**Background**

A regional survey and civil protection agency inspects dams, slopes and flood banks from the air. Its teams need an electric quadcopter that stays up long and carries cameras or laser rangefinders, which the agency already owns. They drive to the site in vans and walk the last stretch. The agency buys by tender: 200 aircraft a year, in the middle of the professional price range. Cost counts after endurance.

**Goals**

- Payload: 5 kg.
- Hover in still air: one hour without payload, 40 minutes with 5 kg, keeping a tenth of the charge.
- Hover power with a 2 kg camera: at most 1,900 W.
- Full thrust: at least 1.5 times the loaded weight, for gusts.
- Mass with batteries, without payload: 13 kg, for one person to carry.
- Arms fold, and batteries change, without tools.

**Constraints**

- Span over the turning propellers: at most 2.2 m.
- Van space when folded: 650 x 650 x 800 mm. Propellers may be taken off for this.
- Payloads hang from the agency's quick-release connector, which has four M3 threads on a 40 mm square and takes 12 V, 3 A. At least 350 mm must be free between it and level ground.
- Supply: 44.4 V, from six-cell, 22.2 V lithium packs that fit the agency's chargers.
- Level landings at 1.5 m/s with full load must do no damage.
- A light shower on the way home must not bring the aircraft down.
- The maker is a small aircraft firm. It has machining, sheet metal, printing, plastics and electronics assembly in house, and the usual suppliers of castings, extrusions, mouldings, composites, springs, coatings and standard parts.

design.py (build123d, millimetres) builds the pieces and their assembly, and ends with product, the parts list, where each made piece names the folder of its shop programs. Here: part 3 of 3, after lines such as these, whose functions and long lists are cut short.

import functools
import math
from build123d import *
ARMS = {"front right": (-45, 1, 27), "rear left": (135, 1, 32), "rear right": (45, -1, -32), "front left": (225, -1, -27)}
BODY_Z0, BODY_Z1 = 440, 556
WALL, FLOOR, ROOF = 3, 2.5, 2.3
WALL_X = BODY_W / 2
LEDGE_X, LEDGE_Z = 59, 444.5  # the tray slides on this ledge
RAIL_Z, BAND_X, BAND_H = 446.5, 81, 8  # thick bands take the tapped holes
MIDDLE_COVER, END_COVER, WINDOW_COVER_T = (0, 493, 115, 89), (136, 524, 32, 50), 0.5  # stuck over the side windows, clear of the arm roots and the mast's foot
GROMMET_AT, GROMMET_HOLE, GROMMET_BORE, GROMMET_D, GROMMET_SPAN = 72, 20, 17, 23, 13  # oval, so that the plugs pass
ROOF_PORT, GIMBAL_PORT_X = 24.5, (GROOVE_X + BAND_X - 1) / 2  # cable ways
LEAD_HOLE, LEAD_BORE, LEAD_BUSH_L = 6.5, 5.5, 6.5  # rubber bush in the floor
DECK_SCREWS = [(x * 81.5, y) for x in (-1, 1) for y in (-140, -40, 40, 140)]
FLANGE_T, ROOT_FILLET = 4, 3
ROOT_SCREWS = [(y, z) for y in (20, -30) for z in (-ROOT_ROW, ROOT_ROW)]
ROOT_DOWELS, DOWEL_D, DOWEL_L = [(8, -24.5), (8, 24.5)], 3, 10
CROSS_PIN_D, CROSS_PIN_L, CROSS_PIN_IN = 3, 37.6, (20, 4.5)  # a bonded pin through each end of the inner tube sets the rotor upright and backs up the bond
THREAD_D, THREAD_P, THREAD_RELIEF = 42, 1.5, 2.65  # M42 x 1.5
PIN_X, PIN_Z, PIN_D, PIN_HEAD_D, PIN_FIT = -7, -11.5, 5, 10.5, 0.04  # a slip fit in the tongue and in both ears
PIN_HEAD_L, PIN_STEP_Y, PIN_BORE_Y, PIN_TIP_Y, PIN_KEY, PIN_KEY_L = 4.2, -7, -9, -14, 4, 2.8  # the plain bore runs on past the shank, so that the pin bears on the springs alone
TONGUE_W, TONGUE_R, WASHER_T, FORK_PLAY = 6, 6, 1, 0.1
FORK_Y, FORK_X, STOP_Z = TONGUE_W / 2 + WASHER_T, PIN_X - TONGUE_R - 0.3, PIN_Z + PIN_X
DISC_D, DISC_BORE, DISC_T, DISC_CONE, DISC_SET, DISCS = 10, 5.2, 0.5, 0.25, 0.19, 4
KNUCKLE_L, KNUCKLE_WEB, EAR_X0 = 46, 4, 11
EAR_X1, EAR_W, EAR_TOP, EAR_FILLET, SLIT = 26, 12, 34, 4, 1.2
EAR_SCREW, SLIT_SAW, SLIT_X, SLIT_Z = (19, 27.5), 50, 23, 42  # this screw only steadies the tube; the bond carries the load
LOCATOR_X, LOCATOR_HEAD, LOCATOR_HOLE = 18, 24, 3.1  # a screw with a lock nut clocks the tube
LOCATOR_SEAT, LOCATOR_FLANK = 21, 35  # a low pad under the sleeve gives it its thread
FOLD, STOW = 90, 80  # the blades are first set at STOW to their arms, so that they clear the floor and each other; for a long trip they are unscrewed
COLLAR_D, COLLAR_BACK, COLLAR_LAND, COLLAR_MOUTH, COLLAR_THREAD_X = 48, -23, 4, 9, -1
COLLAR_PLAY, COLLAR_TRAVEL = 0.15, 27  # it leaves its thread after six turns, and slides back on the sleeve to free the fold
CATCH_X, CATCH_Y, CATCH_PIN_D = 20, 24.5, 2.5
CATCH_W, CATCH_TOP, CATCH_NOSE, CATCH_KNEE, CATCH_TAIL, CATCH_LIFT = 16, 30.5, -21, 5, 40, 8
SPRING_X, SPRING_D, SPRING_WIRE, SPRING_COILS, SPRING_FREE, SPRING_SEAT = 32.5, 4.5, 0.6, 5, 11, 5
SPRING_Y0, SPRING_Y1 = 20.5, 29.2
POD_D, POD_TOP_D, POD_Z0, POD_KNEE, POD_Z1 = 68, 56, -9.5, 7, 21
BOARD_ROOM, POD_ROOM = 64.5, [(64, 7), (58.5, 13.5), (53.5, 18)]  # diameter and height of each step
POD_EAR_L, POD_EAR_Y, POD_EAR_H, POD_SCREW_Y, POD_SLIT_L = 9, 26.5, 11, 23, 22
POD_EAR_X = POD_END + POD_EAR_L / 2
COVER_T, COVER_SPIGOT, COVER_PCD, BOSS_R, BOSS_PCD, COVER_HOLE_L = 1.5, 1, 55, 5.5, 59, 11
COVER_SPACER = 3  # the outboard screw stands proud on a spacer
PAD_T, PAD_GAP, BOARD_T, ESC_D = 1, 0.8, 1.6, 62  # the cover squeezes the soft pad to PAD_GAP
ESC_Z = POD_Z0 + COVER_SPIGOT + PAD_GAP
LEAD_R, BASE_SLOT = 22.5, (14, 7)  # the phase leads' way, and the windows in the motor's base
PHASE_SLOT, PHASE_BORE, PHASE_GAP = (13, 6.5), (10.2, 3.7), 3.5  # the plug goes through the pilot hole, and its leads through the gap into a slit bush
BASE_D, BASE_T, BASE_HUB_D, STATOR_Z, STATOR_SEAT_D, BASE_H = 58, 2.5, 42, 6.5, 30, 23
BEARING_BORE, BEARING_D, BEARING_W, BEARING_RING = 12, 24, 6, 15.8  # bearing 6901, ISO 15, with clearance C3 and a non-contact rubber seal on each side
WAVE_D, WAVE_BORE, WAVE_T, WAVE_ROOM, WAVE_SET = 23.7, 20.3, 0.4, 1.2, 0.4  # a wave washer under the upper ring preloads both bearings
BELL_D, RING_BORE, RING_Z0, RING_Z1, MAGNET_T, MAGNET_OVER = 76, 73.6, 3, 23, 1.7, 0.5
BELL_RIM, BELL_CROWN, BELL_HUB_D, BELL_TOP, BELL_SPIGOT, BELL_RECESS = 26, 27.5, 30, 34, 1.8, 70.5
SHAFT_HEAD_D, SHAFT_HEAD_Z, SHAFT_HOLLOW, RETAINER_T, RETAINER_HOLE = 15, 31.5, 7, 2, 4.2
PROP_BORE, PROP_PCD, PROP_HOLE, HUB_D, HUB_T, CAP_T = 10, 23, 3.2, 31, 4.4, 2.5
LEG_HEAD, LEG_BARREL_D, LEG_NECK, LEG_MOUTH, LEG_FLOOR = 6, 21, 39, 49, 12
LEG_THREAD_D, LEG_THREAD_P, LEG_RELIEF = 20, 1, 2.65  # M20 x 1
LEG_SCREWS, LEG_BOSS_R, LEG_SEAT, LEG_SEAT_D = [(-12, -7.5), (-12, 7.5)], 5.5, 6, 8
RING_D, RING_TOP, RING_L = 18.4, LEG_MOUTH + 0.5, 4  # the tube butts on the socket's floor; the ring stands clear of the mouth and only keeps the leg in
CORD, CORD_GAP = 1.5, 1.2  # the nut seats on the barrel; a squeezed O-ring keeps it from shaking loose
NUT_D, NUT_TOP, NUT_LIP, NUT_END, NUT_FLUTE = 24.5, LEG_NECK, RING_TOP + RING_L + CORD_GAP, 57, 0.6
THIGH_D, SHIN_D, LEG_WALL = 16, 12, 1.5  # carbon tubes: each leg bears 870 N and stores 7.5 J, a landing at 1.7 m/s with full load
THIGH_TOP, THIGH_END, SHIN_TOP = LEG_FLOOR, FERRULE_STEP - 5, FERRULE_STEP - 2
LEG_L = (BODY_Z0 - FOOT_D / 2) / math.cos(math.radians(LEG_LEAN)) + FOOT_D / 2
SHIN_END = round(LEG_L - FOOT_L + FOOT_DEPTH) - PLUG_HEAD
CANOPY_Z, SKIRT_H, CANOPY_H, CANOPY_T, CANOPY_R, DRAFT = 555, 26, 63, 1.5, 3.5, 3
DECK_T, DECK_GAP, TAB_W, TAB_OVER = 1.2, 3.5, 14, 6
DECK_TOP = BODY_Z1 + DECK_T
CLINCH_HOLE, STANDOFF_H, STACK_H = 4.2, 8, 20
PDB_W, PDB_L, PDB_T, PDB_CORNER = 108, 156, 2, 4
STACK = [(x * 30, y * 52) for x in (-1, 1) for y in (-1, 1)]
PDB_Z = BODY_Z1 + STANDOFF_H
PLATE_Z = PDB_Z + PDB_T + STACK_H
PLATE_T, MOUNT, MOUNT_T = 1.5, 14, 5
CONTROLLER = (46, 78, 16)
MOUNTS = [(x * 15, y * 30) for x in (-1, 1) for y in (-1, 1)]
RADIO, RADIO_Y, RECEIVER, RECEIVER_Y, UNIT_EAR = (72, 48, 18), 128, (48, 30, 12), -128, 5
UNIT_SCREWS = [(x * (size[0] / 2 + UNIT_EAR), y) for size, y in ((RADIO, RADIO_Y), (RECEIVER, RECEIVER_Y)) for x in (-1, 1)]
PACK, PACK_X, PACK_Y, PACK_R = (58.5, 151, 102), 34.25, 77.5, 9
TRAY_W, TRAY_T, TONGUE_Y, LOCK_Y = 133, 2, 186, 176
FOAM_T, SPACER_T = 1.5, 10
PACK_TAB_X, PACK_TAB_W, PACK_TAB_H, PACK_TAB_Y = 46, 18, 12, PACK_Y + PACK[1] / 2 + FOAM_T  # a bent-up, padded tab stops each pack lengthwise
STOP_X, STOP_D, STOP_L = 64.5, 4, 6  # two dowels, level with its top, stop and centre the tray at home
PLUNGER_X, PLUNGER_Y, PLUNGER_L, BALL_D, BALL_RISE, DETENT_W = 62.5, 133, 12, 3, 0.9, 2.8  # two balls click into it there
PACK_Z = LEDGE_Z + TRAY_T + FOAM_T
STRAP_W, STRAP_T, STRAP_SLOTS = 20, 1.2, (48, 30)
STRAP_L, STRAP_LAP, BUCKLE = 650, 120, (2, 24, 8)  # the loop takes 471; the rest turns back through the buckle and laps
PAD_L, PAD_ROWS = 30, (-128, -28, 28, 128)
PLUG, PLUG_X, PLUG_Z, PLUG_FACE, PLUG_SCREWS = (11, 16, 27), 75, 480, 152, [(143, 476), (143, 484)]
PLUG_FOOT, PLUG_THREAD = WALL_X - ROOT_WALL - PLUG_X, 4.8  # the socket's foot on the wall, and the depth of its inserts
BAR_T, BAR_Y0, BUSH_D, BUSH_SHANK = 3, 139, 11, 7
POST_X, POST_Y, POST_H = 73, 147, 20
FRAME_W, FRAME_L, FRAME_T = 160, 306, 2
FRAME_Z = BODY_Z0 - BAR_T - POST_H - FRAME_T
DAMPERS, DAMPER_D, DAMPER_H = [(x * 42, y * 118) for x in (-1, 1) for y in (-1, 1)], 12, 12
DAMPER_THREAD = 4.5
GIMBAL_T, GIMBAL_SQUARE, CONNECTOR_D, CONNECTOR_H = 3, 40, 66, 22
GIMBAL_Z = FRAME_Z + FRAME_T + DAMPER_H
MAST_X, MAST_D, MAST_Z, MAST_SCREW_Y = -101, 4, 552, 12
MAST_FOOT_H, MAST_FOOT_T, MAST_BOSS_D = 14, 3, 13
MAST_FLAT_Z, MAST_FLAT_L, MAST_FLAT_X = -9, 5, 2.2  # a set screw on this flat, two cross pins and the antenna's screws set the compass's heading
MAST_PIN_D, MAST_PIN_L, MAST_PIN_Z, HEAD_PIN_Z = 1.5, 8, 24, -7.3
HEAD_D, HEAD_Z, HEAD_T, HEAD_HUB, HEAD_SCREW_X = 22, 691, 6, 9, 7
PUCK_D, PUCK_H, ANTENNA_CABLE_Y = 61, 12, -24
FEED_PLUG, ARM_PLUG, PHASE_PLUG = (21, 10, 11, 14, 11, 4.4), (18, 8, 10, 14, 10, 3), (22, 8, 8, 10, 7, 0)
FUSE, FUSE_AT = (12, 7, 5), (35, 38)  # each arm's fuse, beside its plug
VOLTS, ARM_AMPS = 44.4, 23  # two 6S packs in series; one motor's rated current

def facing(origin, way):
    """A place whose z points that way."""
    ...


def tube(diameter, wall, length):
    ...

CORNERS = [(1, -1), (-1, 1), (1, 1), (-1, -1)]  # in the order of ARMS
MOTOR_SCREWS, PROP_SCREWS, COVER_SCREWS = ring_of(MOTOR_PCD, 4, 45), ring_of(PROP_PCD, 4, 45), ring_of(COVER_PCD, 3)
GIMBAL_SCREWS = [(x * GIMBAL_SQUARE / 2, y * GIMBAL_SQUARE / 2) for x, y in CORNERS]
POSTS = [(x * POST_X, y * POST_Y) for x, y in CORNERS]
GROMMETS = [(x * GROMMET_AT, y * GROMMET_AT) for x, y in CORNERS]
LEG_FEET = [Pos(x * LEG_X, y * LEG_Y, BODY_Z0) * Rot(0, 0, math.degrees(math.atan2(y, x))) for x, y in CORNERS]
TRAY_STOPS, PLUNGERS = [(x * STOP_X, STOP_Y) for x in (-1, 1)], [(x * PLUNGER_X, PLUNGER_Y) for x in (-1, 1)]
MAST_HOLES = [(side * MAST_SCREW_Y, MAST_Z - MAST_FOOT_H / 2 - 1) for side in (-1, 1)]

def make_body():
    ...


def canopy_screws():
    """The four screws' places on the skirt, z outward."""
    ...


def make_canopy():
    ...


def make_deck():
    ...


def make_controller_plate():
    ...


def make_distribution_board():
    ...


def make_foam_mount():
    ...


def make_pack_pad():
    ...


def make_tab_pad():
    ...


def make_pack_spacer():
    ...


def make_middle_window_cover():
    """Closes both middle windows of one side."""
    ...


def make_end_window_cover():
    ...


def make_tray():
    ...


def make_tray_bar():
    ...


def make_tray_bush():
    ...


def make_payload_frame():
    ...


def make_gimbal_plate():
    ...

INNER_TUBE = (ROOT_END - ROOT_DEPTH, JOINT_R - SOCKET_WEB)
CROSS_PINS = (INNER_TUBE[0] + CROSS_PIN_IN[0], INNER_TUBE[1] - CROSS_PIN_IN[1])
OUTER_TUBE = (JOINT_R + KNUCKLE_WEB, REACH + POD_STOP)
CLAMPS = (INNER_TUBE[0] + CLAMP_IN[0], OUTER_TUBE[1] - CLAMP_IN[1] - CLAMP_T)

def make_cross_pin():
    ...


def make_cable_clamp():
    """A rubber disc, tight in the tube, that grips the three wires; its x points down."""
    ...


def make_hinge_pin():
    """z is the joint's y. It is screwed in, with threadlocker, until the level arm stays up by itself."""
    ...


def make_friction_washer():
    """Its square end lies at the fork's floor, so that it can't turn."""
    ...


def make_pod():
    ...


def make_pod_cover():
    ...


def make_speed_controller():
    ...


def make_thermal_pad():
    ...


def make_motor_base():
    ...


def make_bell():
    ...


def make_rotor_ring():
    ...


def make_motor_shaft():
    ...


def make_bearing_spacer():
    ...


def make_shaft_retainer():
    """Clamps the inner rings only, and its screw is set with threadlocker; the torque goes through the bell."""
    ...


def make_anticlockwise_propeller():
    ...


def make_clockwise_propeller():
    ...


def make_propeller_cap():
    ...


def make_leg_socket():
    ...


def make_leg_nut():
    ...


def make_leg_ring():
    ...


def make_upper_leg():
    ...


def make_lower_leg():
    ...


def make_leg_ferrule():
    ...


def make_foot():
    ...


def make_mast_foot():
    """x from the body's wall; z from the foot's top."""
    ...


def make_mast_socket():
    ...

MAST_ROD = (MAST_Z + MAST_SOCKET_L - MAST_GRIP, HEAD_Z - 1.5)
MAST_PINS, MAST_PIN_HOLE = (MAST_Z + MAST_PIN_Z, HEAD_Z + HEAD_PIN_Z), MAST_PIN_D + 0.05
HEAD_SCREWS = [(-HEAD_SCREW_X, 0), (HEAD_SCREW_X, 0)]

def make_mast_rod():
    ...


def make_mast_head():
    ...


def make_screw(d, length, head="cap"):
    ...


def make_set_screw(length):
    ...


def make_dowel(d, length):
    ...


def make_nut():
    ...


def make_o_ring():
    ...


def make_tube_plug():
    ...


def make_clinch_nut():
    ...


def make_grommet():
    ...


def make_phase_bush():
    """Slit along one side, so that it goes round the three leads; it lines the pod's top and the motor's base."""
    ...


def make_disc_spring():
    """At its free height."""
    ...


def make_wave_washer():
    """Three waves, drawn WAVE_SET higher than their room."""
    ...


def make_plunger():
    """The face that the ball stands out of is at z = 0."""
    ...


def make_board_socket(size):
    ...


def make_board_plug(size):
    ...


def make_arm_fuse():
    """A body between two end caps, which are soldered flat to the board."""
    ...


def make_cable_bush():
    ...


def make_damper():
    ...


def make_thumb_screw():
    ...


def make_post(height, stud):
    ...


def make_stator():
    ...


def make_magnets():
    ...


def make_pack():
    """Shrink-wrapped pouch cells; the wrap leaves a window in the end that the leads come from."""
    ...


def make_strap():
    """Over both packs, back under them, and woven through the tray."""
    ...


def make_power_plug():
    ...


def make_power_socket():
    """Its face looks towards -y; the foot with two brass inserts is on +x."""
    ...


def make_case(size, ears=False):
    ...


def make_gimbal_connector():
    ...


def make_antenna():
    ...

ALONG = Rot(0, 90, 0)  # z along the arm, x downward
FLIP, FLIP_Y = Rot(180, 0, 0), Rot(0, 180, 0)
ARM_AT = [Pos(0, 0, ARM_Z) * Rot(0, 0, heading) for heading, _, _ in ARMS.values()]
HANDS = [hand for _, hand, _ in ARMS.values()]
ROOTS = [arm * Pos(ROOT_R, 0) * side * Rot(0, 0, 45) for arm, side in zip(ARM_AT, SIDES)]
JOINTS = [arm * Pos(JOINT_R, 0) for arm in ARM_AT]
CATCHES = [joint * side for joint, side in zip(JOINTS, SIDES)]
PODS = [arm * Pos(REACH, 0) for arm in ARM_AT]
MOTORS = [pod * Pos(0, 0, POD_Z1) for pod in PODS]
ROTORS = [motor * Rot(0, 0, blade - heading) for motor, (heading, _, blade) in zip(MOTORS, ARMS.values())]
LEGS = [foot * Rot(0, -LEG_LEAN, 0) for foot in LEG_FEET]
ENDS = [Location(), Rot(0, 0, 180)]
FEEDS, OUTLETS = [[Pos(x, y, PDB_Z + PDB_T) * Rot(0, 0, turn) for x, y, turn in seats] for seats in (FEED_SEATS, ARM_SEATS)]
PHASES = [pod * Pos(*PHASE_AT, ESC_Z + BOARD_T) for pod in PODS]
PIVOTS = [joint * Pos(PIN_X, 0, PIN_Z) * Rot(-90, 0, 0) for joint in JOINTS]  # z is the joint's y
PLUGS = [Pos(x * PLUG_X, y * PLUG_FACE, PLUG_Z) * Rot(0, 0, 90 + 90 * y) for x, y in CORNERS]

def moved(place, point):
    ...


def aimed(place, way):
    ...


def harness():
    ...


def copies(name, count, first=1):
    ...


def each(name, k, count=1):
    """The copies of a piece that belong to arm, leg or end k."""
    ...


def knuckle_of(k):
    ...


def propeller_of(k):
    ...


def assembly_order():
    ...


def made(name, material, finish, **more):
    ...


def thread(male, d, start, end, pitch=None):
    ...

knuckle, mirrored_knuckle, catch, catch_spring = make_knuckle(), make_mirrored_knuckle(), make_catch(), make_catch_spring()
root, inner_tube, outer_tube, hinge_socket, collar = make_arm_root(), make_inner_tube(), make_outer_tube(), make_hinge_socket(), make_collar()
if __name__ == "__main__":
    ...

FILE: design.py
    pod, cover, thermal_pad, speed_controller = make_pod(), make_pod_cover(), make_thermal_pad(), make_speed_controller()
    base, stator, bell, rotor_ring, magnets = make_motor_base(), make_stator(), make_bell(), make_rotor_ring(), make_magnets()
    shaft, spacer, retainer, cap = make_motor_shaft(), make_bearing_spacer(), make_shaft_retainer(), make_propeller_cap()
    outer_ring, inner_ring = tube(BEARING_D, (BEARING_D - BEARING_RING - 0.2) / 2, BEARING_W), tube(BEARING_RING, (BEARING_RING - BEARING_BORE) / 2, BEARING_W)
    cable_clamp, phase_bush, wave_washer, plunger = make_cable_clamp(), make_phase_bush(), make_wave_washer(), make_plunger()
    (feed_socket, feed_plug), (arm_socket, arm_plug), (phase_socket, phase_plug) = [(make_board_socket(size), make_board_plug(size)) for size in (FEED_PLUG, ARM_PLUG, PHASE_PLUG)]
    cw_prop, ccw_prop = make_clockwise_propeller(), make_anticlockwise_propeller()
    leg_socket, leg_nut, leg_ring, ferrule, foot = make_leg_socket(), make_leg_nut(), make_leg_ring(), make_leg_ferrule(), make_foot()
    upper_leg, lower_leg = make_upper_leg(), make_lower_leg()
    pack, pack_pad, tab_pad, pack_spacer, strap, plug, socket = make_pack(), make_pack_pad(), make_tab_pad(), make_pack_spacer(), make_strap(), make_power_plug(), make_power_socket()
    bar, bush, thumb_screw, damper, foam_mount, grommet = make_tray_bar(), make_tray_bush(), make_thumb_screw(), make_damper(), make_foam_mount(), make_grommet()
    clinch_nut, standoff = make_clinch_nut(), tube(CLINCH_HOLE, (CLINCH_HOLE - 3) / 2, STANDOFF_H)
    arm_fuse, middle_cover, end_cover = make_arm_fuse(), make_middle_window_cover(), make_end_window_cover()
    payload_post, stack_post = make_post(POST_H, 9), make_post(STACK_H, 8)
    hinge_pin, friction_washer, disc_spring, cross_pin = make_hinge_pin(), make_friction_washer(), make_disc_spring(), make_cross_pin()
    catch_pin, root_dowel, tray_stop, mast_pin = make_dowel(CATCH_PIN_D, CATCH_W), make_dowel(DOWEL_D, DOWEL_L), make_dowel(STOP_D, STOP_L), make_dowel(MAST_PIN_D, MAST_PIN_L)
    cap_25x10, cap_3x8, cap_3x12, cap_4x8, cap_4x10, cap_4x12 = make_screw(2.5, 10), make_screw(3, 8), make_screw(3, 12), make_screw(4, 8), make_screw(4, 10), make_screw(4, 12)
    cap_25x12, cover_spacer = make_screw(2.5, 12), tube(5, 1.15, COVER_SPACER)
    set_screw, lock_nut, o_ring, tube_plug = make_set_screw(5), make_nut(), make_o_ring(), make_tube_plug()
    button_3x6, button_3x8, button_4x10 = make_screw(3, 6, "button"), make_screw(3, 8, "button"), make_screw(4, 10, "button")
    bearing_seats = [motor * Pos(0, 0, z) for motor in MOTORS for z in (0, BASE_H - BEARING_W)]
    assembly = Compound(children=[
        make_body(),  # Body-1
        *[Pos(x * WALL_X, MIDDLE_COVER[0], MIDDLE_COVER[1]) * Rot(0, 90 * x, 0) * middle_cover for x in (-1, 1)],  # Middle window cover
        *[Pos(x * WALL_X, y * END_COVER[0], END_COVER[1]) * Rot(0, 90 * x, 0) * end_cover for x, y in CORNERS],  # End window cover
        make_deck(),  # Deck-1
        Pos(0, 0, CANOPY_Z) * make_canopy(),  # Canopy-1
        *[place * button_3x6 for place in canopy_screws()],  # Canopy screw
        *[place * Pos(0, 0, -CANOPY_T - DECK_T) * FLIP * clinch_nut for place in canopy_screws()],  # Clinch nut
        *[facing((WALL - WALL_X, y, z), (1, 0, 0)) * clinch_nut for y, z in MAST_HOLES],  # Clinch nut
        *[Pos(x, y, DECK_TOP) * button_3x6 for x, y in DECK_SCREWS],  # Deck screw
        *[Pos(x, y, BODY_Z1) * grommet for x, y in GROMMETS],  # Grommet
        *[Pos(x, y, BODY_Z1) * standoff for x, y in STACK + UNIT_SCREWS],  # Standoff
        Pos(0, 0, PDB_Z) * make_distribution_board(),  # Distribution board-1
        *[place * feed_socket for place in FEEDS],  # Feed socket
        *[place * feed_plug for place in FEEDS],  # Feed plug
        *[place * arm_socket for place in OUTLETS],  # Arm socket
        *[place * arm_plug for place in OUTLETS],  # Arm plug
        *[Pos(x * FUSE_AT[0], y * FUSE_AT[1], PDB_Z + PDB_T) * arm_fuse for x, y in CORNERS],  # Arm fuse
        *[Pos(x, y, PDB_Z + PDB_T) * stack_post for x, y in STACK],  # Stack post
        Pos(0, 0, PLATE_Z) * make_controller_plate(),  # Controller plate-1
        *[Pos(x, y, PLATE_Z + PLATE_T) * button_3x6 for x, y in STACK],  # Plate screw
        *[Pos(x, y, PLATE_Z + PLATE_T) * foam_mount for x, y in MOUNTS],  # Foam mount
        Pos(0, 0, PLATE_Z + PLATE_T + MOUNT_T) * make_case(CONTROLLER),  # Flight controller-1
        Pos(0, RADIO_Y, PDB_Z) * make_case(RADIO, True),  # Data radio-1
        Pos(0, RECEIVER_Y, PDB_Z) * make_case(RECEIVER, True),  # Receiver-1
        *[Pos(x, y, PDB_Z + 2) * button_3x8 for x, y in UNIT_SCREWS],  # Radio screw
        Pos(0, 0, LEDGE_Z) * make_tray(),  # Tray-1
        *[Pos(x, y, LEDGE_Z + TRAY_T - STOP_L) * tray_stop for x, y in TRAY_STOPS],  # Tray stop
        *[Pos(x, y, LEDGE_Z) * plunger for x, y in PLUNGERS],  # Ball plunger
        *[Pos(0, y, LEDGE_Z + TRAY_T) * pack_pad for y in PAD_ROWS],  # Pack pad
        *[Pos(x * PACK_TAB_X, y * PACK_TAB_Y, LEDGE_Z + TRAY_T + PACK_TAB_H / 2) * Rot(90 * y, 0, 0) * tab_pad for x, y in CORNERS],  # Tab pad
        *[Pos(x * PACK_X, y * PACK_Y, PACK_Z) * Rot(0, 0, 90 + 90 * y) * pack for x, y in CORNERS],  # Pack
        *[end * Pos(-SPACER_T / 2, PACK_Y, PACK_Z + PACK[2] / 2) * ALONG * pack_spacer for end in ENDS],  # Pack spacer
        *[end * Pos(0, PACK_Y) * strap for end in ENDS],  # Strap
        *[place * (FLIP_Y if x * y > 0 else Location()) * socket for place, (x, y) in zip(PLUGS, CORNERS)],  # Power socket
        *[place * plug for place in PLUGS],  # Power plug
        *[facing((x * WALL_X, y * at, z), (x, 0, 0)) * cap_3x8 for x, y in CORNERS for at, z in PLUG_SCREWS],  # Socket screw
        *[end * Pos(0, 0, BODY_Z0 - BAR_T) * bar for end in ENDS],  # Tray bar
        *[end * Pos(0, LOCK_Y, BODY_Z0) * bush for end in ENDS],  # Tray bush
        *[end * Pos(0, LOCK_Y, LEDGE_Z + TRAY_T) * thumb_screw for end in ENDS],  # Thumb screw
        *[Pos(x, y, BODY_Z0 - BAR_T) * FLIP * payload_post for x, y in POSTS],  # Payload post
        Pos(0, 0, FRAME_Z) * make_payload_frame(),  # Payload frame-1
        *[Pos(x, y, FRAME_Z) * FLIP * button_3x6 for x, y in DAMPERS + POSTS],  # Frame screw
        *[Pos(x, y, FRAME_Z + FRAME_T) * damper for x, y in DAMPERS],  # Damper
        Pos(0, 0, GIMBAL_Z) * make_gimbal_plate(),  # Gimbal plate-1
        *[Pos(x, y, GIMBAL_Z + GIMBAL_T) * button_3x6 for x, y in DAMPERS],  # Damper screw
        Pos(0, 0, GIMBAL_Z) * make_gimbal_connector(),  # Gimbal connector-1
        *[Pos(x, y, GIMBAL_Z + GIMBAL_T) * button_3x8 for x, y in GIMBAL_SCREWS],  # Connector screw
        Pos(-WALL_X, 0, MAST_Z) * make_mast_foot(),  # Mast foot-1
        *[facing((-WALL_X - MAST_FOOT_T, y, z), (-1, 0, 0)) * button_3x8 for y, z in MAST_HOLES],  # Mast screw
        Pos(MAST_X, 0, MAST_Z) * make_mast_socket(),  # Mast socket-1
        facing((MAST_X - MAST_FLAT_X - 4, 0, MAST_Z + MAST_FLAT_Z), (-1, 0, 0)) * make_set_screw(4),  # Mast set screw-1
        *[facing((MAST_X, -MAST_PIN_L / 2, z), (0, 1, 0)) * mast_pin for z in MAST_PINS],  # Mast pin
        Pos(MAST_X, 0, MAST_ROD[0]) * make_mast_rod(),  # Mast rod-1
        Pos(MAST_X, 0, HEAD_Z) * make_mast_head(),  # Mast head-1
        Pos(MAST_X, 0, HEAD_Z) * make_antenna(),  # Antenna-1
        *[Pos(MAST_X + x, y, HEAD_Z - HEAD_T) * FLIP * cap_25x10 for x, y in HEAD_SCREWS],  # Antenna screw
        *[leg * leg_socket for leg in LEGS],  # Leg socket
        *[place * Pos(x, y, -LEG_SEAT) * FLIP * cap_4x12 for place in LEG_FEET for x, y in LEG_SCREWS],  # Leg screw
        *[leg * leg_nut for leg in LEGS],  # Leg nut
        *[leg * Pos(0, 0, -RING_TOP - RING_L) * leg_ring for leg in LEGS],  # Leg ring
        *[leg * Pos(0, 0, CORD_GAP / 2 - NUT_LIP) * o_ring for leg in LEGS],  # O-ring
        *[leg * Pos(0, 0, -THIGH_END) * upper_leg for leg in LEGS],  # Upper leg
        *[leg * ferrule for leg in LEGS],  # Leg ferrule
        *[leg * Pos(0, 0, -SHIN_END) * lower_leg for leg in LEGS],  # Lower leg
        *[leg * Pos(0, 0, -SHIN_END) * tube_plug for leg in LEGS],  # Tube plug
        *[leg * Pos(0, 0, -LEG_L) * foot for leg in LEGS],  # Foot
        *[place * root for place in ROOTS],  # Arm root
        *[place * facing((FLANGE_T, y, z), (1, 0, 0)) * cap_4x10 for place in ROOTS for y, z in ROOT_SCREWS],  # Root screw
        *[place * facing((FLANGE_T - DOWEL_L, y, z), (1, 0, 0)) * root_dowel for place in ROOTS for y, z in ROOT_DOWELS],  # Root dowel
        *[arm * Pos(INNER_TUBE[0], 0) * ALONG * inner_tube for arm in ARM_AT],  # Inner tube
        *[arm * facing((r, -CROSS_PIN_L / 2, 0), (0, 1, 0)) * cross_pin for r in CROSS_PINS for arm in ARM_AT],  # Cross pin
        *[joint * hinge_socket for joint in JOINTS],  # Hinge socket
        *[joint * collar for joint in JOINTS],  # Collar
        *[joint * knuckle for joint in JOINTS[:2]],  # Knuckle
        *[joint * mirrored_knuckle for joint in JOINTS[2:]],  # Mirrored knuckle
        *[pivot * hinge_pin for pivot in PIVOTS],  # Hinge pin
        *[pivot * Pos(0, 0, z) * friction_washer for pivot in PIVOTS for z in (-FORK_Y, TONGUE_W / 2)],  # Friction washer
        *[pivot * Pos(0, 0, FORK_Y + j * DISC_T) * disc_spring for pivot in PIVOTS for j in range(DISCS)],  # Disc spring
        *[joint * facing((EAR_SCREW[0], hand * EAR_W / 2, EAR_SCREW[1]), (0, hand, 0)) * cap_3x12 for joint, hand in zip(JOINTS, HANDS)],  # Ear screw
        *[joint * Pos(LOCATOR_X, 0, -LOCATOR_HEAD) * FLIP * cap_3x8 for joint in JOINTS],  # Locating screw
        *[joint * Pos(LOCATOR_X, 0, -LOCATOR_SEAT) * FLIP * lock_nut for joint in JOINTS],  # Lock nut
        *[place * catch for place in CATCHES],  # Catch
        *[place * Pos(CATCH_X, CATCH_Y, -CATCH_W / 2) * catch_pin for place in CATCHES],  # Catch pin
        *[place * facing((SPRING_X, SPRING_Y0, 0), (0, 1, 0)) * catch_spring for place in CATCHES],  # Catch spring
        *[arm * Pos(OUTER_TUBE[0], 0) * ALONG * outer_tube for arm in ARM_AT],  # Outer tube
        *[arm * Pos(r, 0) * ALONG * cable_clamp for r in CLAMPS for arm in ARM_AT],  # Cable clamp
        Pos(GIMBAL_PORT_X, 0, RAIL_Z) * FLIP * make_cable_bush(),  # Cable bush-1
        *[place * Pos(0, LEAD_R, POD_ROOM[2][1]) * phase_bush for place in PODS],  # Phase bush
        *[place * pod for place in PODS],  # Pod
        *[place * Pos(POD_EAR_X, side * POD_SCREW_Y, POD_EAR_H / 2) * cap_25x10 for place in PODS for side in (-1, 1)],  # Pod clamp screw
        *[place * Pos(POD_EAR_X, 0, -LOCATOR_SEAT) * FLIP * set_screw for place in PODS],  # Set screw
        *[place * Pos(0, 0, POD_Z0) * cover for place in PODS],  # Pod cover
        *[place * Pos(0, 0, ESC_Z - PAD_T) * thermal_pad for place in PODS],  # Thermal pad
        *[place * Pos(0, 0, ESC_Z) * speed_controller for place in PODS],  # Speed controller
        *[place * phase_socket for place in PHASES],  # Phase socket
        *[place * phase_plug for place in PHASES],  # Phase plug

        *[place * Pos(x, y, POD_Z0 - COVER_T) * FLIP * cap_25x10 for place in PODS for x, y in COVER_SCREWS[1:]],  # Cover screw
        *[place * Pos(*COVER_SCREWS[0], POD_Z0 - COVER_T) * FLIP * cover_spacer for place in PODS],  # Cover spacer
        *[place * Pos(*COVER_SCREWS[0], POD_Z0 - COVER_T - COVER_SPACER) * FLIP * cap_25x12 for place in PODS],  # Outboard screw
        *[motor * base for motor in MOTORS],  # Motor base
        *[place * Pos(x, y, POD_ROOM[2][1]) * FLIP * cap_4x8 for place in PODS for x, y in MOTOR_SCREWS],  # Motor screw
        *[motor * Pos(0, 0, STATOR_Z) * stator for motor in MOTORS],  # Stator
        *[seat * outer_ring for seat in bearing_seats],  # Bearing outer ring
        *[seat * inner_ring for seat in bearing_seats],  # Bearing inner ring
        *[motor * Pos(0, 0, BASE_H - BEARING_W - WAVE_ROOM) * wave_washer for motor in MOTORS],  # Wave washer
        *[rotor * Pos(0, 0, BEARING_W) * spacer for rotor in ROTORS],  # Bearing spacer
        *[rotor * shaft for rotor in ROTORS],  # Motor shaft
        *[rotor * Pos(0, 0, -RETAINER_T) * retainer for rotor in ROTORS],  # Shaft retainer
        *[rotor * Pos(0, 0, -RETAINER_T) * FLIP * button_4x10 for rotor in ROTORS],  # Shaft screw
        *[rotor * bell for rotor in ROTORS],  # Bell
        *[rotor * rotor_ring for rotor in ROTORS],  # Rotor ring
        *[rotor * Pos(0, 0, STATOR_Z - MAGNET_OVER) * magnets for rotor in ROTORS],  # Magnets
        *[rotor * Pos(0, 0, BELL_TOP) * cw_prop for rotor in ROTORS[:2]],  # Clockwise propeller
        *[rotor * Pos(0, 0, BELL_TOP) * ccw_prop for rotor in ROTORS[2:]],  # Anticlockwise propeller
        *[rotor * Pos(0, 0, BELL_TOP + HUB_T) * cap for rotor in ROTORS],  # Propeller cap
        *[rotor * Pos(x, y, BELL_TOP + HUB_T + CAP_T) * cap_3x12 for rotor in ROTORS for x, y in PROP_SCREWS],  # Propeller screw
    ])

    AL, STRONG, SHEET, BLACK, CARBON = "aluminium 6061-T6", "aluminium 7075-T6", "aluminium 5052-H32", "#1d1d20 anodised", "#2c2b2d anodised"
    screws = {"ISO7380 M3x6": ["Canopy", "Deck", "Plate", "Frame", "Damper"], "ISO7380 M3x8": ["Radio", "Connector", "Mast"], "ISO7380 M4x10": ["Shaft"],
              "ISO4762 M2.5x10": ["Cover", "Pod clamp", "Antenna"], "ISO4762 M2.5x12": ["Outboard"], "ISO4762 M3x8": ["Socket", "Locating"], "ISO4762 M3x12": ["Ear", "Propeller"],
              "ISO4762 M4x8": ["Motor"], "ISO4762 M4x10": ["Root"], "ISO4762 M4x12": ["Leg"], "ISO4026 M3x5": ["Set"], "ISO4026 M3x4": ["Mast set"]}  # set with threadlocker; the canopy's have a nylon patch instead, which spares the ABS
    arms = range(4)
    names = list(ARMS)
    knuckle_thread = thread(True, THREAD_D, (0, 0, 0), (EAR_X0 - THREAD_RELIEF, 0, 0), THREAD_P)
    motor_set = "frameless outrunner motor 6914, 36 slots 42 poles, 100 rpm/V, 44 V 32 A"
    unscrewed = 360 * COLLAR_TRAVEL / THREAD_P
    product = {
        "name": "Long-endurance quadcopter, 1200 mm",
        "yearly": 200,
        "pieces": {
            **made("Body", "aluminium 6063-T6", BLACK), **made("Deck", SHEET, BLACK), **made("Canopy", "ABS", "#ee1018 plastic"), **made("Middle window cover", "ABS", "black plastic"), **made("End window cover", "ABS", "black plastic"), **made("Controller plate", SHEET, BLACK),
            **made("Distribution board", "FR4", "green"), **made("Speed controller", "FR4", "green"), **made("Foam mount", "foam", "grey rubber"),
            **made("Tray", SHEET, BLACK), **made("Pack pad", "foam", "black rubber"), **made("Tab pad", "foam", "black rubber"), **made("Pack spacer", "foam", "black rubber"),
            **made("Tray bar", SHEET, BLACK), **made("Tray bush", "brass C360", "brass", threads=[thread(False, 4, (0, 0, -7), (0, 0, LEDGE_Z - BODY_Z0))]),
            **made("Payload frame", AL, BLACK), **made("Gimbal plate", AL, BLACK),
            **made("Mast foot", AL, BLACK), **made("Mast socket", STRONG, BLACK), **made("Mast rod", STRONG, BLACK), **made("Mast head", AL, BLACK),
            **made("Leg socket", AL, BLACK, threads=[thread(True, LEG_THREAD_D, (0, 0, -LEG_NECK - LEG_RELIEF), (0, 0, -LEG_MOUTH), LEG_THREAD_P)]),
            **made("Leg nut", AL, BLACK, threads=[thread(False, LEG_THREAD_D, (0, 0, -NUT_TOP), (0, 0, LEG_RELIEF - NUT_LIP), LEG_THREAD_P)]),
            **made("Leg ring", AL, BLACK), **made("Leg ferrule", STRONG, BLACK), **made("Foot", "silicone", "white plastic"),
            **made("Arm root", AL, BLACK), **made("Inner tube", AL, CARBON), **made("Outer tube", AL, CARBON), **made("Cable clamp", "silicone", "black rubber"),
            **made("Cross pin", AL, BLACK), **made("Hinge socket", AL, BLACK, threads=[thread(False, 4, (PIN_X, PIN_BORE_Y, PIN_Z), (PIN_X, PIN_TIP_Y - 2, PIN_Z))]),
            **made("Hinge pin", "stainless steel 303", "stainless steel", threads=[thread(True, 4, (0, 0, PIN_STEP_Y), (0, 0, PIN_TIP_Y))]), **made("Friction washer", "stainless steel 304", "stainless steel"),
            **made("Collar", STRONG, BLACK, threads=[thread(False, THREAD_D, (COLLAR_MOUTH, 0, 0), (COLLAR_THREAD_X, 0, 0), THREAD_P)]),
            **made("Knuckle", AL, BLACK, threads=[knuckle_thread]), **made("Mirrored knuckle", AL, BLACK, threads=[knuckle_thread]), **made("Catch", AL, BLACK), **made("Catch spring", "stainless steel 304", "stainless steel"),
            **made("Pod", AL, BLACK), **made("Pod cover", AL, BLACK), **made("Thermal pad", "silicone", "grey rubber"),
            **made("Motor base", AL, BLACK), **made("Bell", AL, BLACK), **made("Rotor ring", "mild steel S235", "black paint"),
            **made("Motor shaft", "stainless steel 303", "stainless steel"), **made("Bearing spacer", AL, "aluminium"), **made("Shaft retainer", "stainless steel 303", "stainless steel"),
            **made("Propeller cap", AL, "aluminium"),
            **{f"{hand} propeller": {"bought": f"balanced carbon propeller 29.5 x 9.5 inch with a solid hub, {hand.lower()}", "material": "carbon fibre", "finish": "#38363a plastic", "grams": 97}
               for hand in ("Clockwise", "Anticlockwise")},
            **{name: {"bought": f"roll-wrapped carbon tube {d} x {LEG_WALL}, {length:g} long", "material": "carbon fibre", "finish": "#2c2b2d plastic", "grams": grams}
               for name, d, length, grams in (("Upper leg", THIGH_D, THIGH_END - THIGH_TOP, 21), ("Lower leg", SHIN_D, SHIN_END - SHIN_TOP, 19))},
            **{f"{use} screw": {"bought": size, "finish": "stainless steel" if use in ("Canopy", "Propeller") else "blackened steel"} for size, uses in screws.items() for use in uses},
            "Root dowel": {"bought": f"ISO2338 {DOWEL_D}x{DOWEL_L}"}, "Tray stop": {"bought": f"ISO2338 {STOP_D}x{STOP_L}"}, "Mast pin": {"bought": f"ISO2338 {MAST_PIN_D}x{MAST_PIN_L}"},
            "Disc spring": {"bought": f"disc spring {DISC_D} x {DISC_BORE} x {DISC_T} to DIN 2093", "material": "stainless spring steel 301", "finish": "stainless steel", "flexible": True, "grams": 0.22},
            "Wave washer": {"bought": f"wave spring washer for a {BEARING_D} mm bearing, 30 N", "material": "spring steel", "finish": "steel", "flexible": True, "grams": 0.37},
            "Ball plunger": {"bought": f"spring plunger with ball M5 x {PLUNGER_L}, 12 to 22 N, with locking patch", "material": "stainless steel 303", "finish": "blackened steel", "grams": 1.2,
                             "threads": [thread(True, 5, (0, 0, 0), (0, 0, -PLUNGER_L))]},
            "Catch pin": {"bought": f"ISO2338 {CATCH_PIN_D}x{CATCH_W}"}, "O-ring": {"bought": f"ORING {THIGH_D}x{CORD}"},
            "Cover spacer": {"bought": f"round spacer 5 x 2.7 x {COVER_SPACER}", "material": AL, "finish": BLACK, "grams": 0.1},
            "Tube plug": {"bought": f"ribbed end plug for tube {SHIN_D} x {LEG_WALL}", "material": "LDPE", "finish": "black plastic", "grams": 0.6},
            "Lock nut": {"bought": "ISO4032 M3", "finish": "blackened steel"}, "Clinch nut": {"bought": "CLINCH M3"}, "Standoff": {"bought": f"STANDOFF M3x{STANDOFF_H}"},
            "Bearing outer ring": {"bought": "BEARING 6901"}, "Bearing inner ring": {"bought": "BEARING 6901"},
            "Stator": {"bought": motor_set, "material": "copper", "finish": "copper", "grams": 230},
            "Magnets": {"bought": motor_set, "material": "steel", "finish": "nickel", "grams": 38},
            "Pack": {"bought": "lithium polymer battery pack 6S 22.2 V 22 Ah with protection board and thermistor", "finish": "#2b2b31 plastic", "grams": 1900},
            "Strap": {"bought": f"hook-and-loop battery strap {STRAP_W} x {STRAP_L} with buckle", "material": "fabric", "finish": "black fabric", "flexible": True, "grams": 12},
            "Power plug": {"bought": "two-pole anti-spark plug 90 A", "material": "PA6", "finish": "#f2c200 plastic", "grams": 8},
            "Power socket": {"bought": "two-pole panel socket 90 A", "material": "PA6", "finish": "#f2c200 plastic", "grams": 10,
                             "threads": [thread(False, 3, (PLUG_FOOT, PLUG_FACE - y, z - PLUG_Z), (PLUG_FOOT - PLUG_THREAD, PLUG_FACE - y, z - PLUG_Z)) for y, z in PLUG_SCREWS]},
            **{f"{use} {half}": {"bought": f"keyed {half}, {poles}", "material": "PA6", "finish": "#f2c200 plastic", "grams": grams}
               for use, poles, grams in (("Feed", "two poles 90 A", 7), ("Arm", "two poles 60 A and two signal pins", 4), ("Phase", "three poles 60 A", 5)) for half in ("plug", "socket")},
            "Thumb screw": {"bought": "knurled thumb screw M4 x 10 with locking patch", "material": "stainless steel 304", "finish": "stainless steel", "grams": 12, "threads": [thread(True, 4, (0, 0, 0), (0, 0, -10))]},
            **{name: {"bought": f"hexagon spacer M3 x {height}, male and female", "material": AL, "finish": BLACK, "grams": 1.5,
                      "threads": [thread(True, 3, (0, 0, 0), (0, 0, -stud)), thread(False, 3, (0, 0, height), (0, 0, height - 9))]} for name, height, stud in (("Payload post", POST_H, 9), ("Stack post", STACK_H, 8))},
            "Damper": {"bought": f"rubber vibration mount {DAMPER_D} x {DAMPER_H}, M3 inside both ends", "material": "rubber NR", "finish": "black rubber", "grams": 4,
                       "threads": [thread(False, 3, (0, 0, 0), (0, 0, DAMPER_THREAD)), thread(False, 3, (0, 0, DAMPER_H), (0, 0, DAMPER_H - DAMPER_THREAD))]},
            "Grommet": {"bought": f"oval rubber grommet for a slot {GROMMET_HOLE} x {GROMMET_HOLE + GROMMET_SPAN}", "material": "rubber EPDM", "finish": "black rubber", "grams": 1.2},
            "Phase bush": {"bought": f"slit oval rubber bush for a slot {PHASE_SLOT[0]} x {PHASE_SLOT[1]}", "material": "rubber EPDM", "finish": "black rubber", "grams": 0.4},
            "Cable bush": {"bought": f"rubber cable bush for a {LEAD_HOLE} mm hole", "material": "rubber EPDM", "finish": "black rubber", "grams": 0.2},
            "Arm fuse": {"bought": "surface-mount fuse 50 A, 80 V dc", "finish": "white plastic", "grams": 1},
            "Gimbal connector": {"bought": "quick-release gimbal connector with power and data contacts, 12 V 3 A", "material": AL, "finish": BLACK, "grams": 60,
                                 "threads": [thread(False, 3, (x, y, 0), (x, y, -7)) for x, y in GIMBAL_SCREWS]},
            "Flight controller": {"bought": "flight controller with three inertial units and barometer, 5 V 3 W", "finish": "dark grey plastic", "grams": 75},
            "Data radio": {"bought": "data radio with built-in antennas, 12 V 5 W", "finish": "dark grey plastic", "grams": 70},
            "Receiver": {"bought": "radio control receiver, 5 V 0.5 W", "finish": "black plastic", "grams": 15},
            "Antenna": {"bought": "satellite receiver with compass and arming button, 5 V 1 W", "finish": "black plastic", "grams": 40,
                        "threads": [thread(False, 2.5, (x, y, 0), (x, y, PUCK_H / 2)) for x, y in HEAD_SCREWS]},
        },
        "bodies": {
            "frame": [],  # the tray slides out once its plugs and two thumb screws are off, and each leg pulls out once its nut is undone; they stand with the frame
            **{f"{names[k]} collar": [f"Collar-{k + 1}"] for k in arms},
            **{f"{names[k]} arm": [knuckle_of(k), f"Cable clamp-{k + 5}", *[c for name, count in (
                ("Ear screw", 1), ("Locating screw", 1), ("Lock nut", 1), ("Catch pin", 1), ("Catch spring", 1), ("Outer tube", 1), ("Pod", 1), ("Phase bush", 1), ("Pod clamp screw", 2),
                ("Set screw", 1), ("Pod cover", 1), ("Thermal pad", 1), ("Speed controller", 1), ("Phase socket", 1), ("Phase plug", 1), ("Cover screw", 2), ("Cover spacer", 1), ("Outboard screw", 1),
                ("Motor base", 1), ("Motor screw", 4), ("Stator", 1), ("Bearing outer ring", 2), ("Wave washer", 1)) for c in each(name, k, count)]] for k in arms},
            **{f"{names[k]} catch": [f"Catch-{k + 1}"] for k in arms},
            **{f"{names[k]} rotor": [propeller_of(k), *[c for name, count in (
                ("Bearing inner ring", 2), ("Bearing spacer", 1), ("Motor shaft", 1), ("Shaft retainer", 1), ("Shaft screw", 1), ("Bell", 1), ("Rotor ring", 1), ("Magnets", 1),
                ("Propeller cap", 1), ("Propeller screw", 4)) for c in each(name, k, count)]] for k in arms},
        },
        "joins": [
            *[[nut, "Deck-1", "press"] for nut in copies("Clinch nut", 4) + copies("Standoff", 8)], *[[nut, "Body-1", "press"] for nut in copies("Clinch nut", 2, 5)],
            *[[grommet, "Deck-1", "snap"] for grommet in copies("Grommet", 4)],
            *[[cover, "Body-1", "glue"] for cover in copies("Middle window cover", 2) + copies("End window cover", 4)],
            *[[mount, other, "glue"] for mount in copies("Foam mount", 4) for other in ("Controller plate-1", "Flight controller-1")],
            *[[pad, "Tray-1", "glue"] for pad in copies("Pack pad", 4) + copies("Tab pad", 4)], ["Pack spacer-1", "Pack-3", "glue"], ["Pack spacer-2", "Pack-1", "glue"],
            # The straps close with hook and loop
            *[[f"Strap-{1 if y > 0 else 2}", f"Pack-{k + 1}", "tie"] for k, (x, y) in enumerate(CORNERS)], *[[strap, "Tray-1", "tie"] for strap in copies("Strap", 2)],
            *[[f"Cable clamp-{k + 5}", f"Outer tube-{k + 1}", "press"] for k in arms], ["Cable bush-1", "Body-1", "press"],
            *[[pin, "Body-1", "press"] for pin in copies("Root dowel", 8) + copies("Tray stop", 2)],
            *[[f"Tray bush-{n}", f"Tray bar-{n}", "press"] for n in (1, 2)],
            ["Mast rod-1", "Mast socket-1", "glue"], ["Mast head-1", "Mast rod-1", "glue"], *[[pin, "Mast rod-1", "glue"] for pin in copies("Mast pin", 2)],
            # A plug is held by its sprung contacts and pulls out by hand
            *[[f"{use} plug-{k + 1}", f"{use} socket-{k + 1}", "press"] for use in ("Power", "Feed", "Arm", "Phase") for k in arms],
            *[[part, "Distribution board-1", "solder"] for part in copies("Feed socket", 4) + copies("Arm socket", 4) + copies("Arm fuse", 4)],
            *[[f"Cross pin-{k + 5}", f"Hinge socket-{k + 1}", "glue"] for k in arms],
            *[[f"{a}-{k + 1}", f"{b}-{k + 1}", how] for k in arms for a, b, how in (
                ("Leg ring", "Upper leg", "glue"), ("Upper leg", "Leg ferrule", "glue"), ("Lower leg", "Leg ferrule", "glue"), ("Tube plug", "Lower leg", "press"), ("Foot", "Lower leg", "press"),
                ("Inner tube", "Arm root", "glue"), ("Inner tube", "Hinge socket", "glue"), ("Pod", "Outer tube", "clamp"), ("Cable clamp", "Inner tube", "press"), ("Phase bush", "Pod", "press"), ("Stator", "Motor base", "glue"),
                ("Motor shaft", "Bell", "press"), ("Rotor ring", "Bell", "glue"), ("Magnets", "Rotor ring", "glue"), ("Cross pin", "Arm root", "glue"), ("Phase socket", "Speed controller", "solder"))],
            *[[knuckle_of(k), f"{other}-{k + 1}", how] for k in arms for other, how in (("Outer tube", "glue"), ("Catch pin", "press"))],
            *[[f"Bearing outer ring-{2 * k + 1}", f"Motor base-{k + 1}", "glue"] for k in arms], *[[ring, f"Motor shaft-{k + 1}", "press"] for k in arms for ring in each("Bearing inner ring", k, 2)],
        ],
        "joints": [joint for k, name in enumerate(names) for joint in (
            {"name": f"{name} collar", "type": "screw", "on": "frame", "moves": f"{name} collar", "at": moved(JOINTS[k], (0, 0, 0)), "axis": aimed(JOINTS[k], (-1, 0, 0)), "pitch": THREAD_P,
             "range": [0, unscrewed], "comes_out": True, "after": {f"{name} catch": CATCH_LIFT}},
            {"name": f"{name} fold", "type": "hinge", "on": "frame", "moves": f"{name} arm", "at": moved(JOINTS[k], (PIN_X, 0, PIN_Z)), "axis": aimed(JOINTS[k], (0, 1, 0)),
             "range": [0, FOLD], "after": {f"{name} collar": unscrewed}, "holds_by": [f"Friction washer-{2 * k + 2}", knuckle_of(k)]},
            {"name": f"{name} catch", "type": "hinge", "on": f"{name} arm", "moves": f"{name} catch", "at": moved(CATCHES[k], (CATCH_X, CATCH_Y, 0)), "axis": aimed(CATCHES[k], (0, 0, -1)), "range": [0, CATCH_LIFT]},
            {"name": f"{name} rotor", "type": "hinge", "on": f"{name} arm", "moves": f"{name} rotor", "at": moved(MOTORS[k], (0, 0, BELL_TOP)), "axis": [0, 0, -HANDS[k]]})],
        "stops": [stop for k, name in enumerate(names) for stop in (
            {"joint": f"{name} collar", "at": 0, "between": [f"Collar-{k + 1}", f"Hinge socket-{k + 1}"]},
            *[{"joint": f"{name} fold", "at": at, "between": [knuckle_of(k), f"Hinge socket-{k + 1}"]} for at in (0, FOLD)],
            *[{"joint": f"{name} catch", "at": at, "between": [f"Catch-{k + 1}", knuckle_of(k)]} for at in (0, CATCH_LIFT)])],
        "springs": [{"copy": f"Catch spring-{k + 1}", "from": [f"{name} arm", moved(CATCHES[k], (SPRING_X, SPRING_Y0, 0))], "to": [f"{name} catch", moved(CATCHES[k], (SPRING_X, SPRING_Y1, 0))]}
                    for k, name in enumerate(names)],
        # 100 rpm/V gives 0.095 N m/A, and the winding has 0.106 ohm. Rated: 23 A, 56 W in the winding, which the bell's vents, base and pod shed. Peak: 32 A, where the speed controller limits
        # Hover takes 1.3 N m at 2450 rpm empty and 1.76 N m (49 N, 80% of rated) at 2850 rpm with 5 kg; 3 N m gives 3700 rpm and 83 N, 1.7 times the loaded weight
        "drives": [{"joint": f"{name} rotor", "by": [f"Stator-{k + 1}", f"Magnets-{k + 1}"], "rated": 2.2, "peak": 3, "speed": 22200, "brake": False} for k, name in enumerate(names)],
        "tools": [{"on": "Gimbal connector-1", "at": [0, 0, GIMBAL_Z - CONNECTOR_H], "payload_kg": 5}],
        "carries": [{"on": ["Gimbal connector-1"], "newtons": 85}],  # 5 kg at full thrust
        "balances": True,
        # 44.4 V, 35 to 55 A in hover, 128 A peak: two strings of two packs, 64 A each, through the 90 A plugs and 10 AWG leads to the distribution board
        # 44.4 V, 32 A peak to each speed controller, through a 50 A fuse, a 60 A plug and 14 AWG in the arm; it measures its current, and trips at 49 A. The stator's three leads plug into it
        # 5 V 1.5 A twice, from the board's two fused converters to the flight controller, which feeds the antenna and the receiver
        # 12 V 1 A from a fused converter of its own to the data radio
        # 12 V 5 A from the payload's converter: 3 A to the gimbal connector and 1 A to a spare outlet, each behind its own fuse
        # Throttle signals run from the flight controller over the board and through each arm; current and voltage run back
        # No brakes, encoders or fans: the antenna's arming button and the receiver's kill channel cut the throttle signals
        "cables": harness(),
        "order": assembly_order(),
        "show": [
            {"move": {f"{name} rotor": 360 for name in names}, "seconds": 1},
            {"move": {f"{name} rotor": 2700 + hand * (blade - heading - STOW) % 180 for name, (heading, hand, blade) in ARMS.items()}, "seconds": 2.5, "steady": True},
            {"move": {f"{name} catch": CATCH_LIFT for name in names}, "seconds": 0.3},
            {"move": {f"{name} collar": unscrewed for name in names}, "seconds": 0.7},
            {"move": {f"{name} fold": FOLD for name in names}, "seconds": 1.2},
            {"move": {f"{name} fold": 0 for name in names}, "seconds": 1.2},
            {"move": {f"{name} collar": 0 for name in names}, "seconds": 0.6},
            {"move": {f"{name} catch": 0 for name in names}, "seconds": 0.2},
        ],
        "spec": {"grams": 13000, "volts": VOLTS, "watts": 1900, "run_hours": 1, "loads": [{"on": f"Pod-{k + 1}", "newtons": 85, "way": [0, 0, 1], "at": moved(MOTORS[k], (0, 0, 0))} for k in arms]},
    }
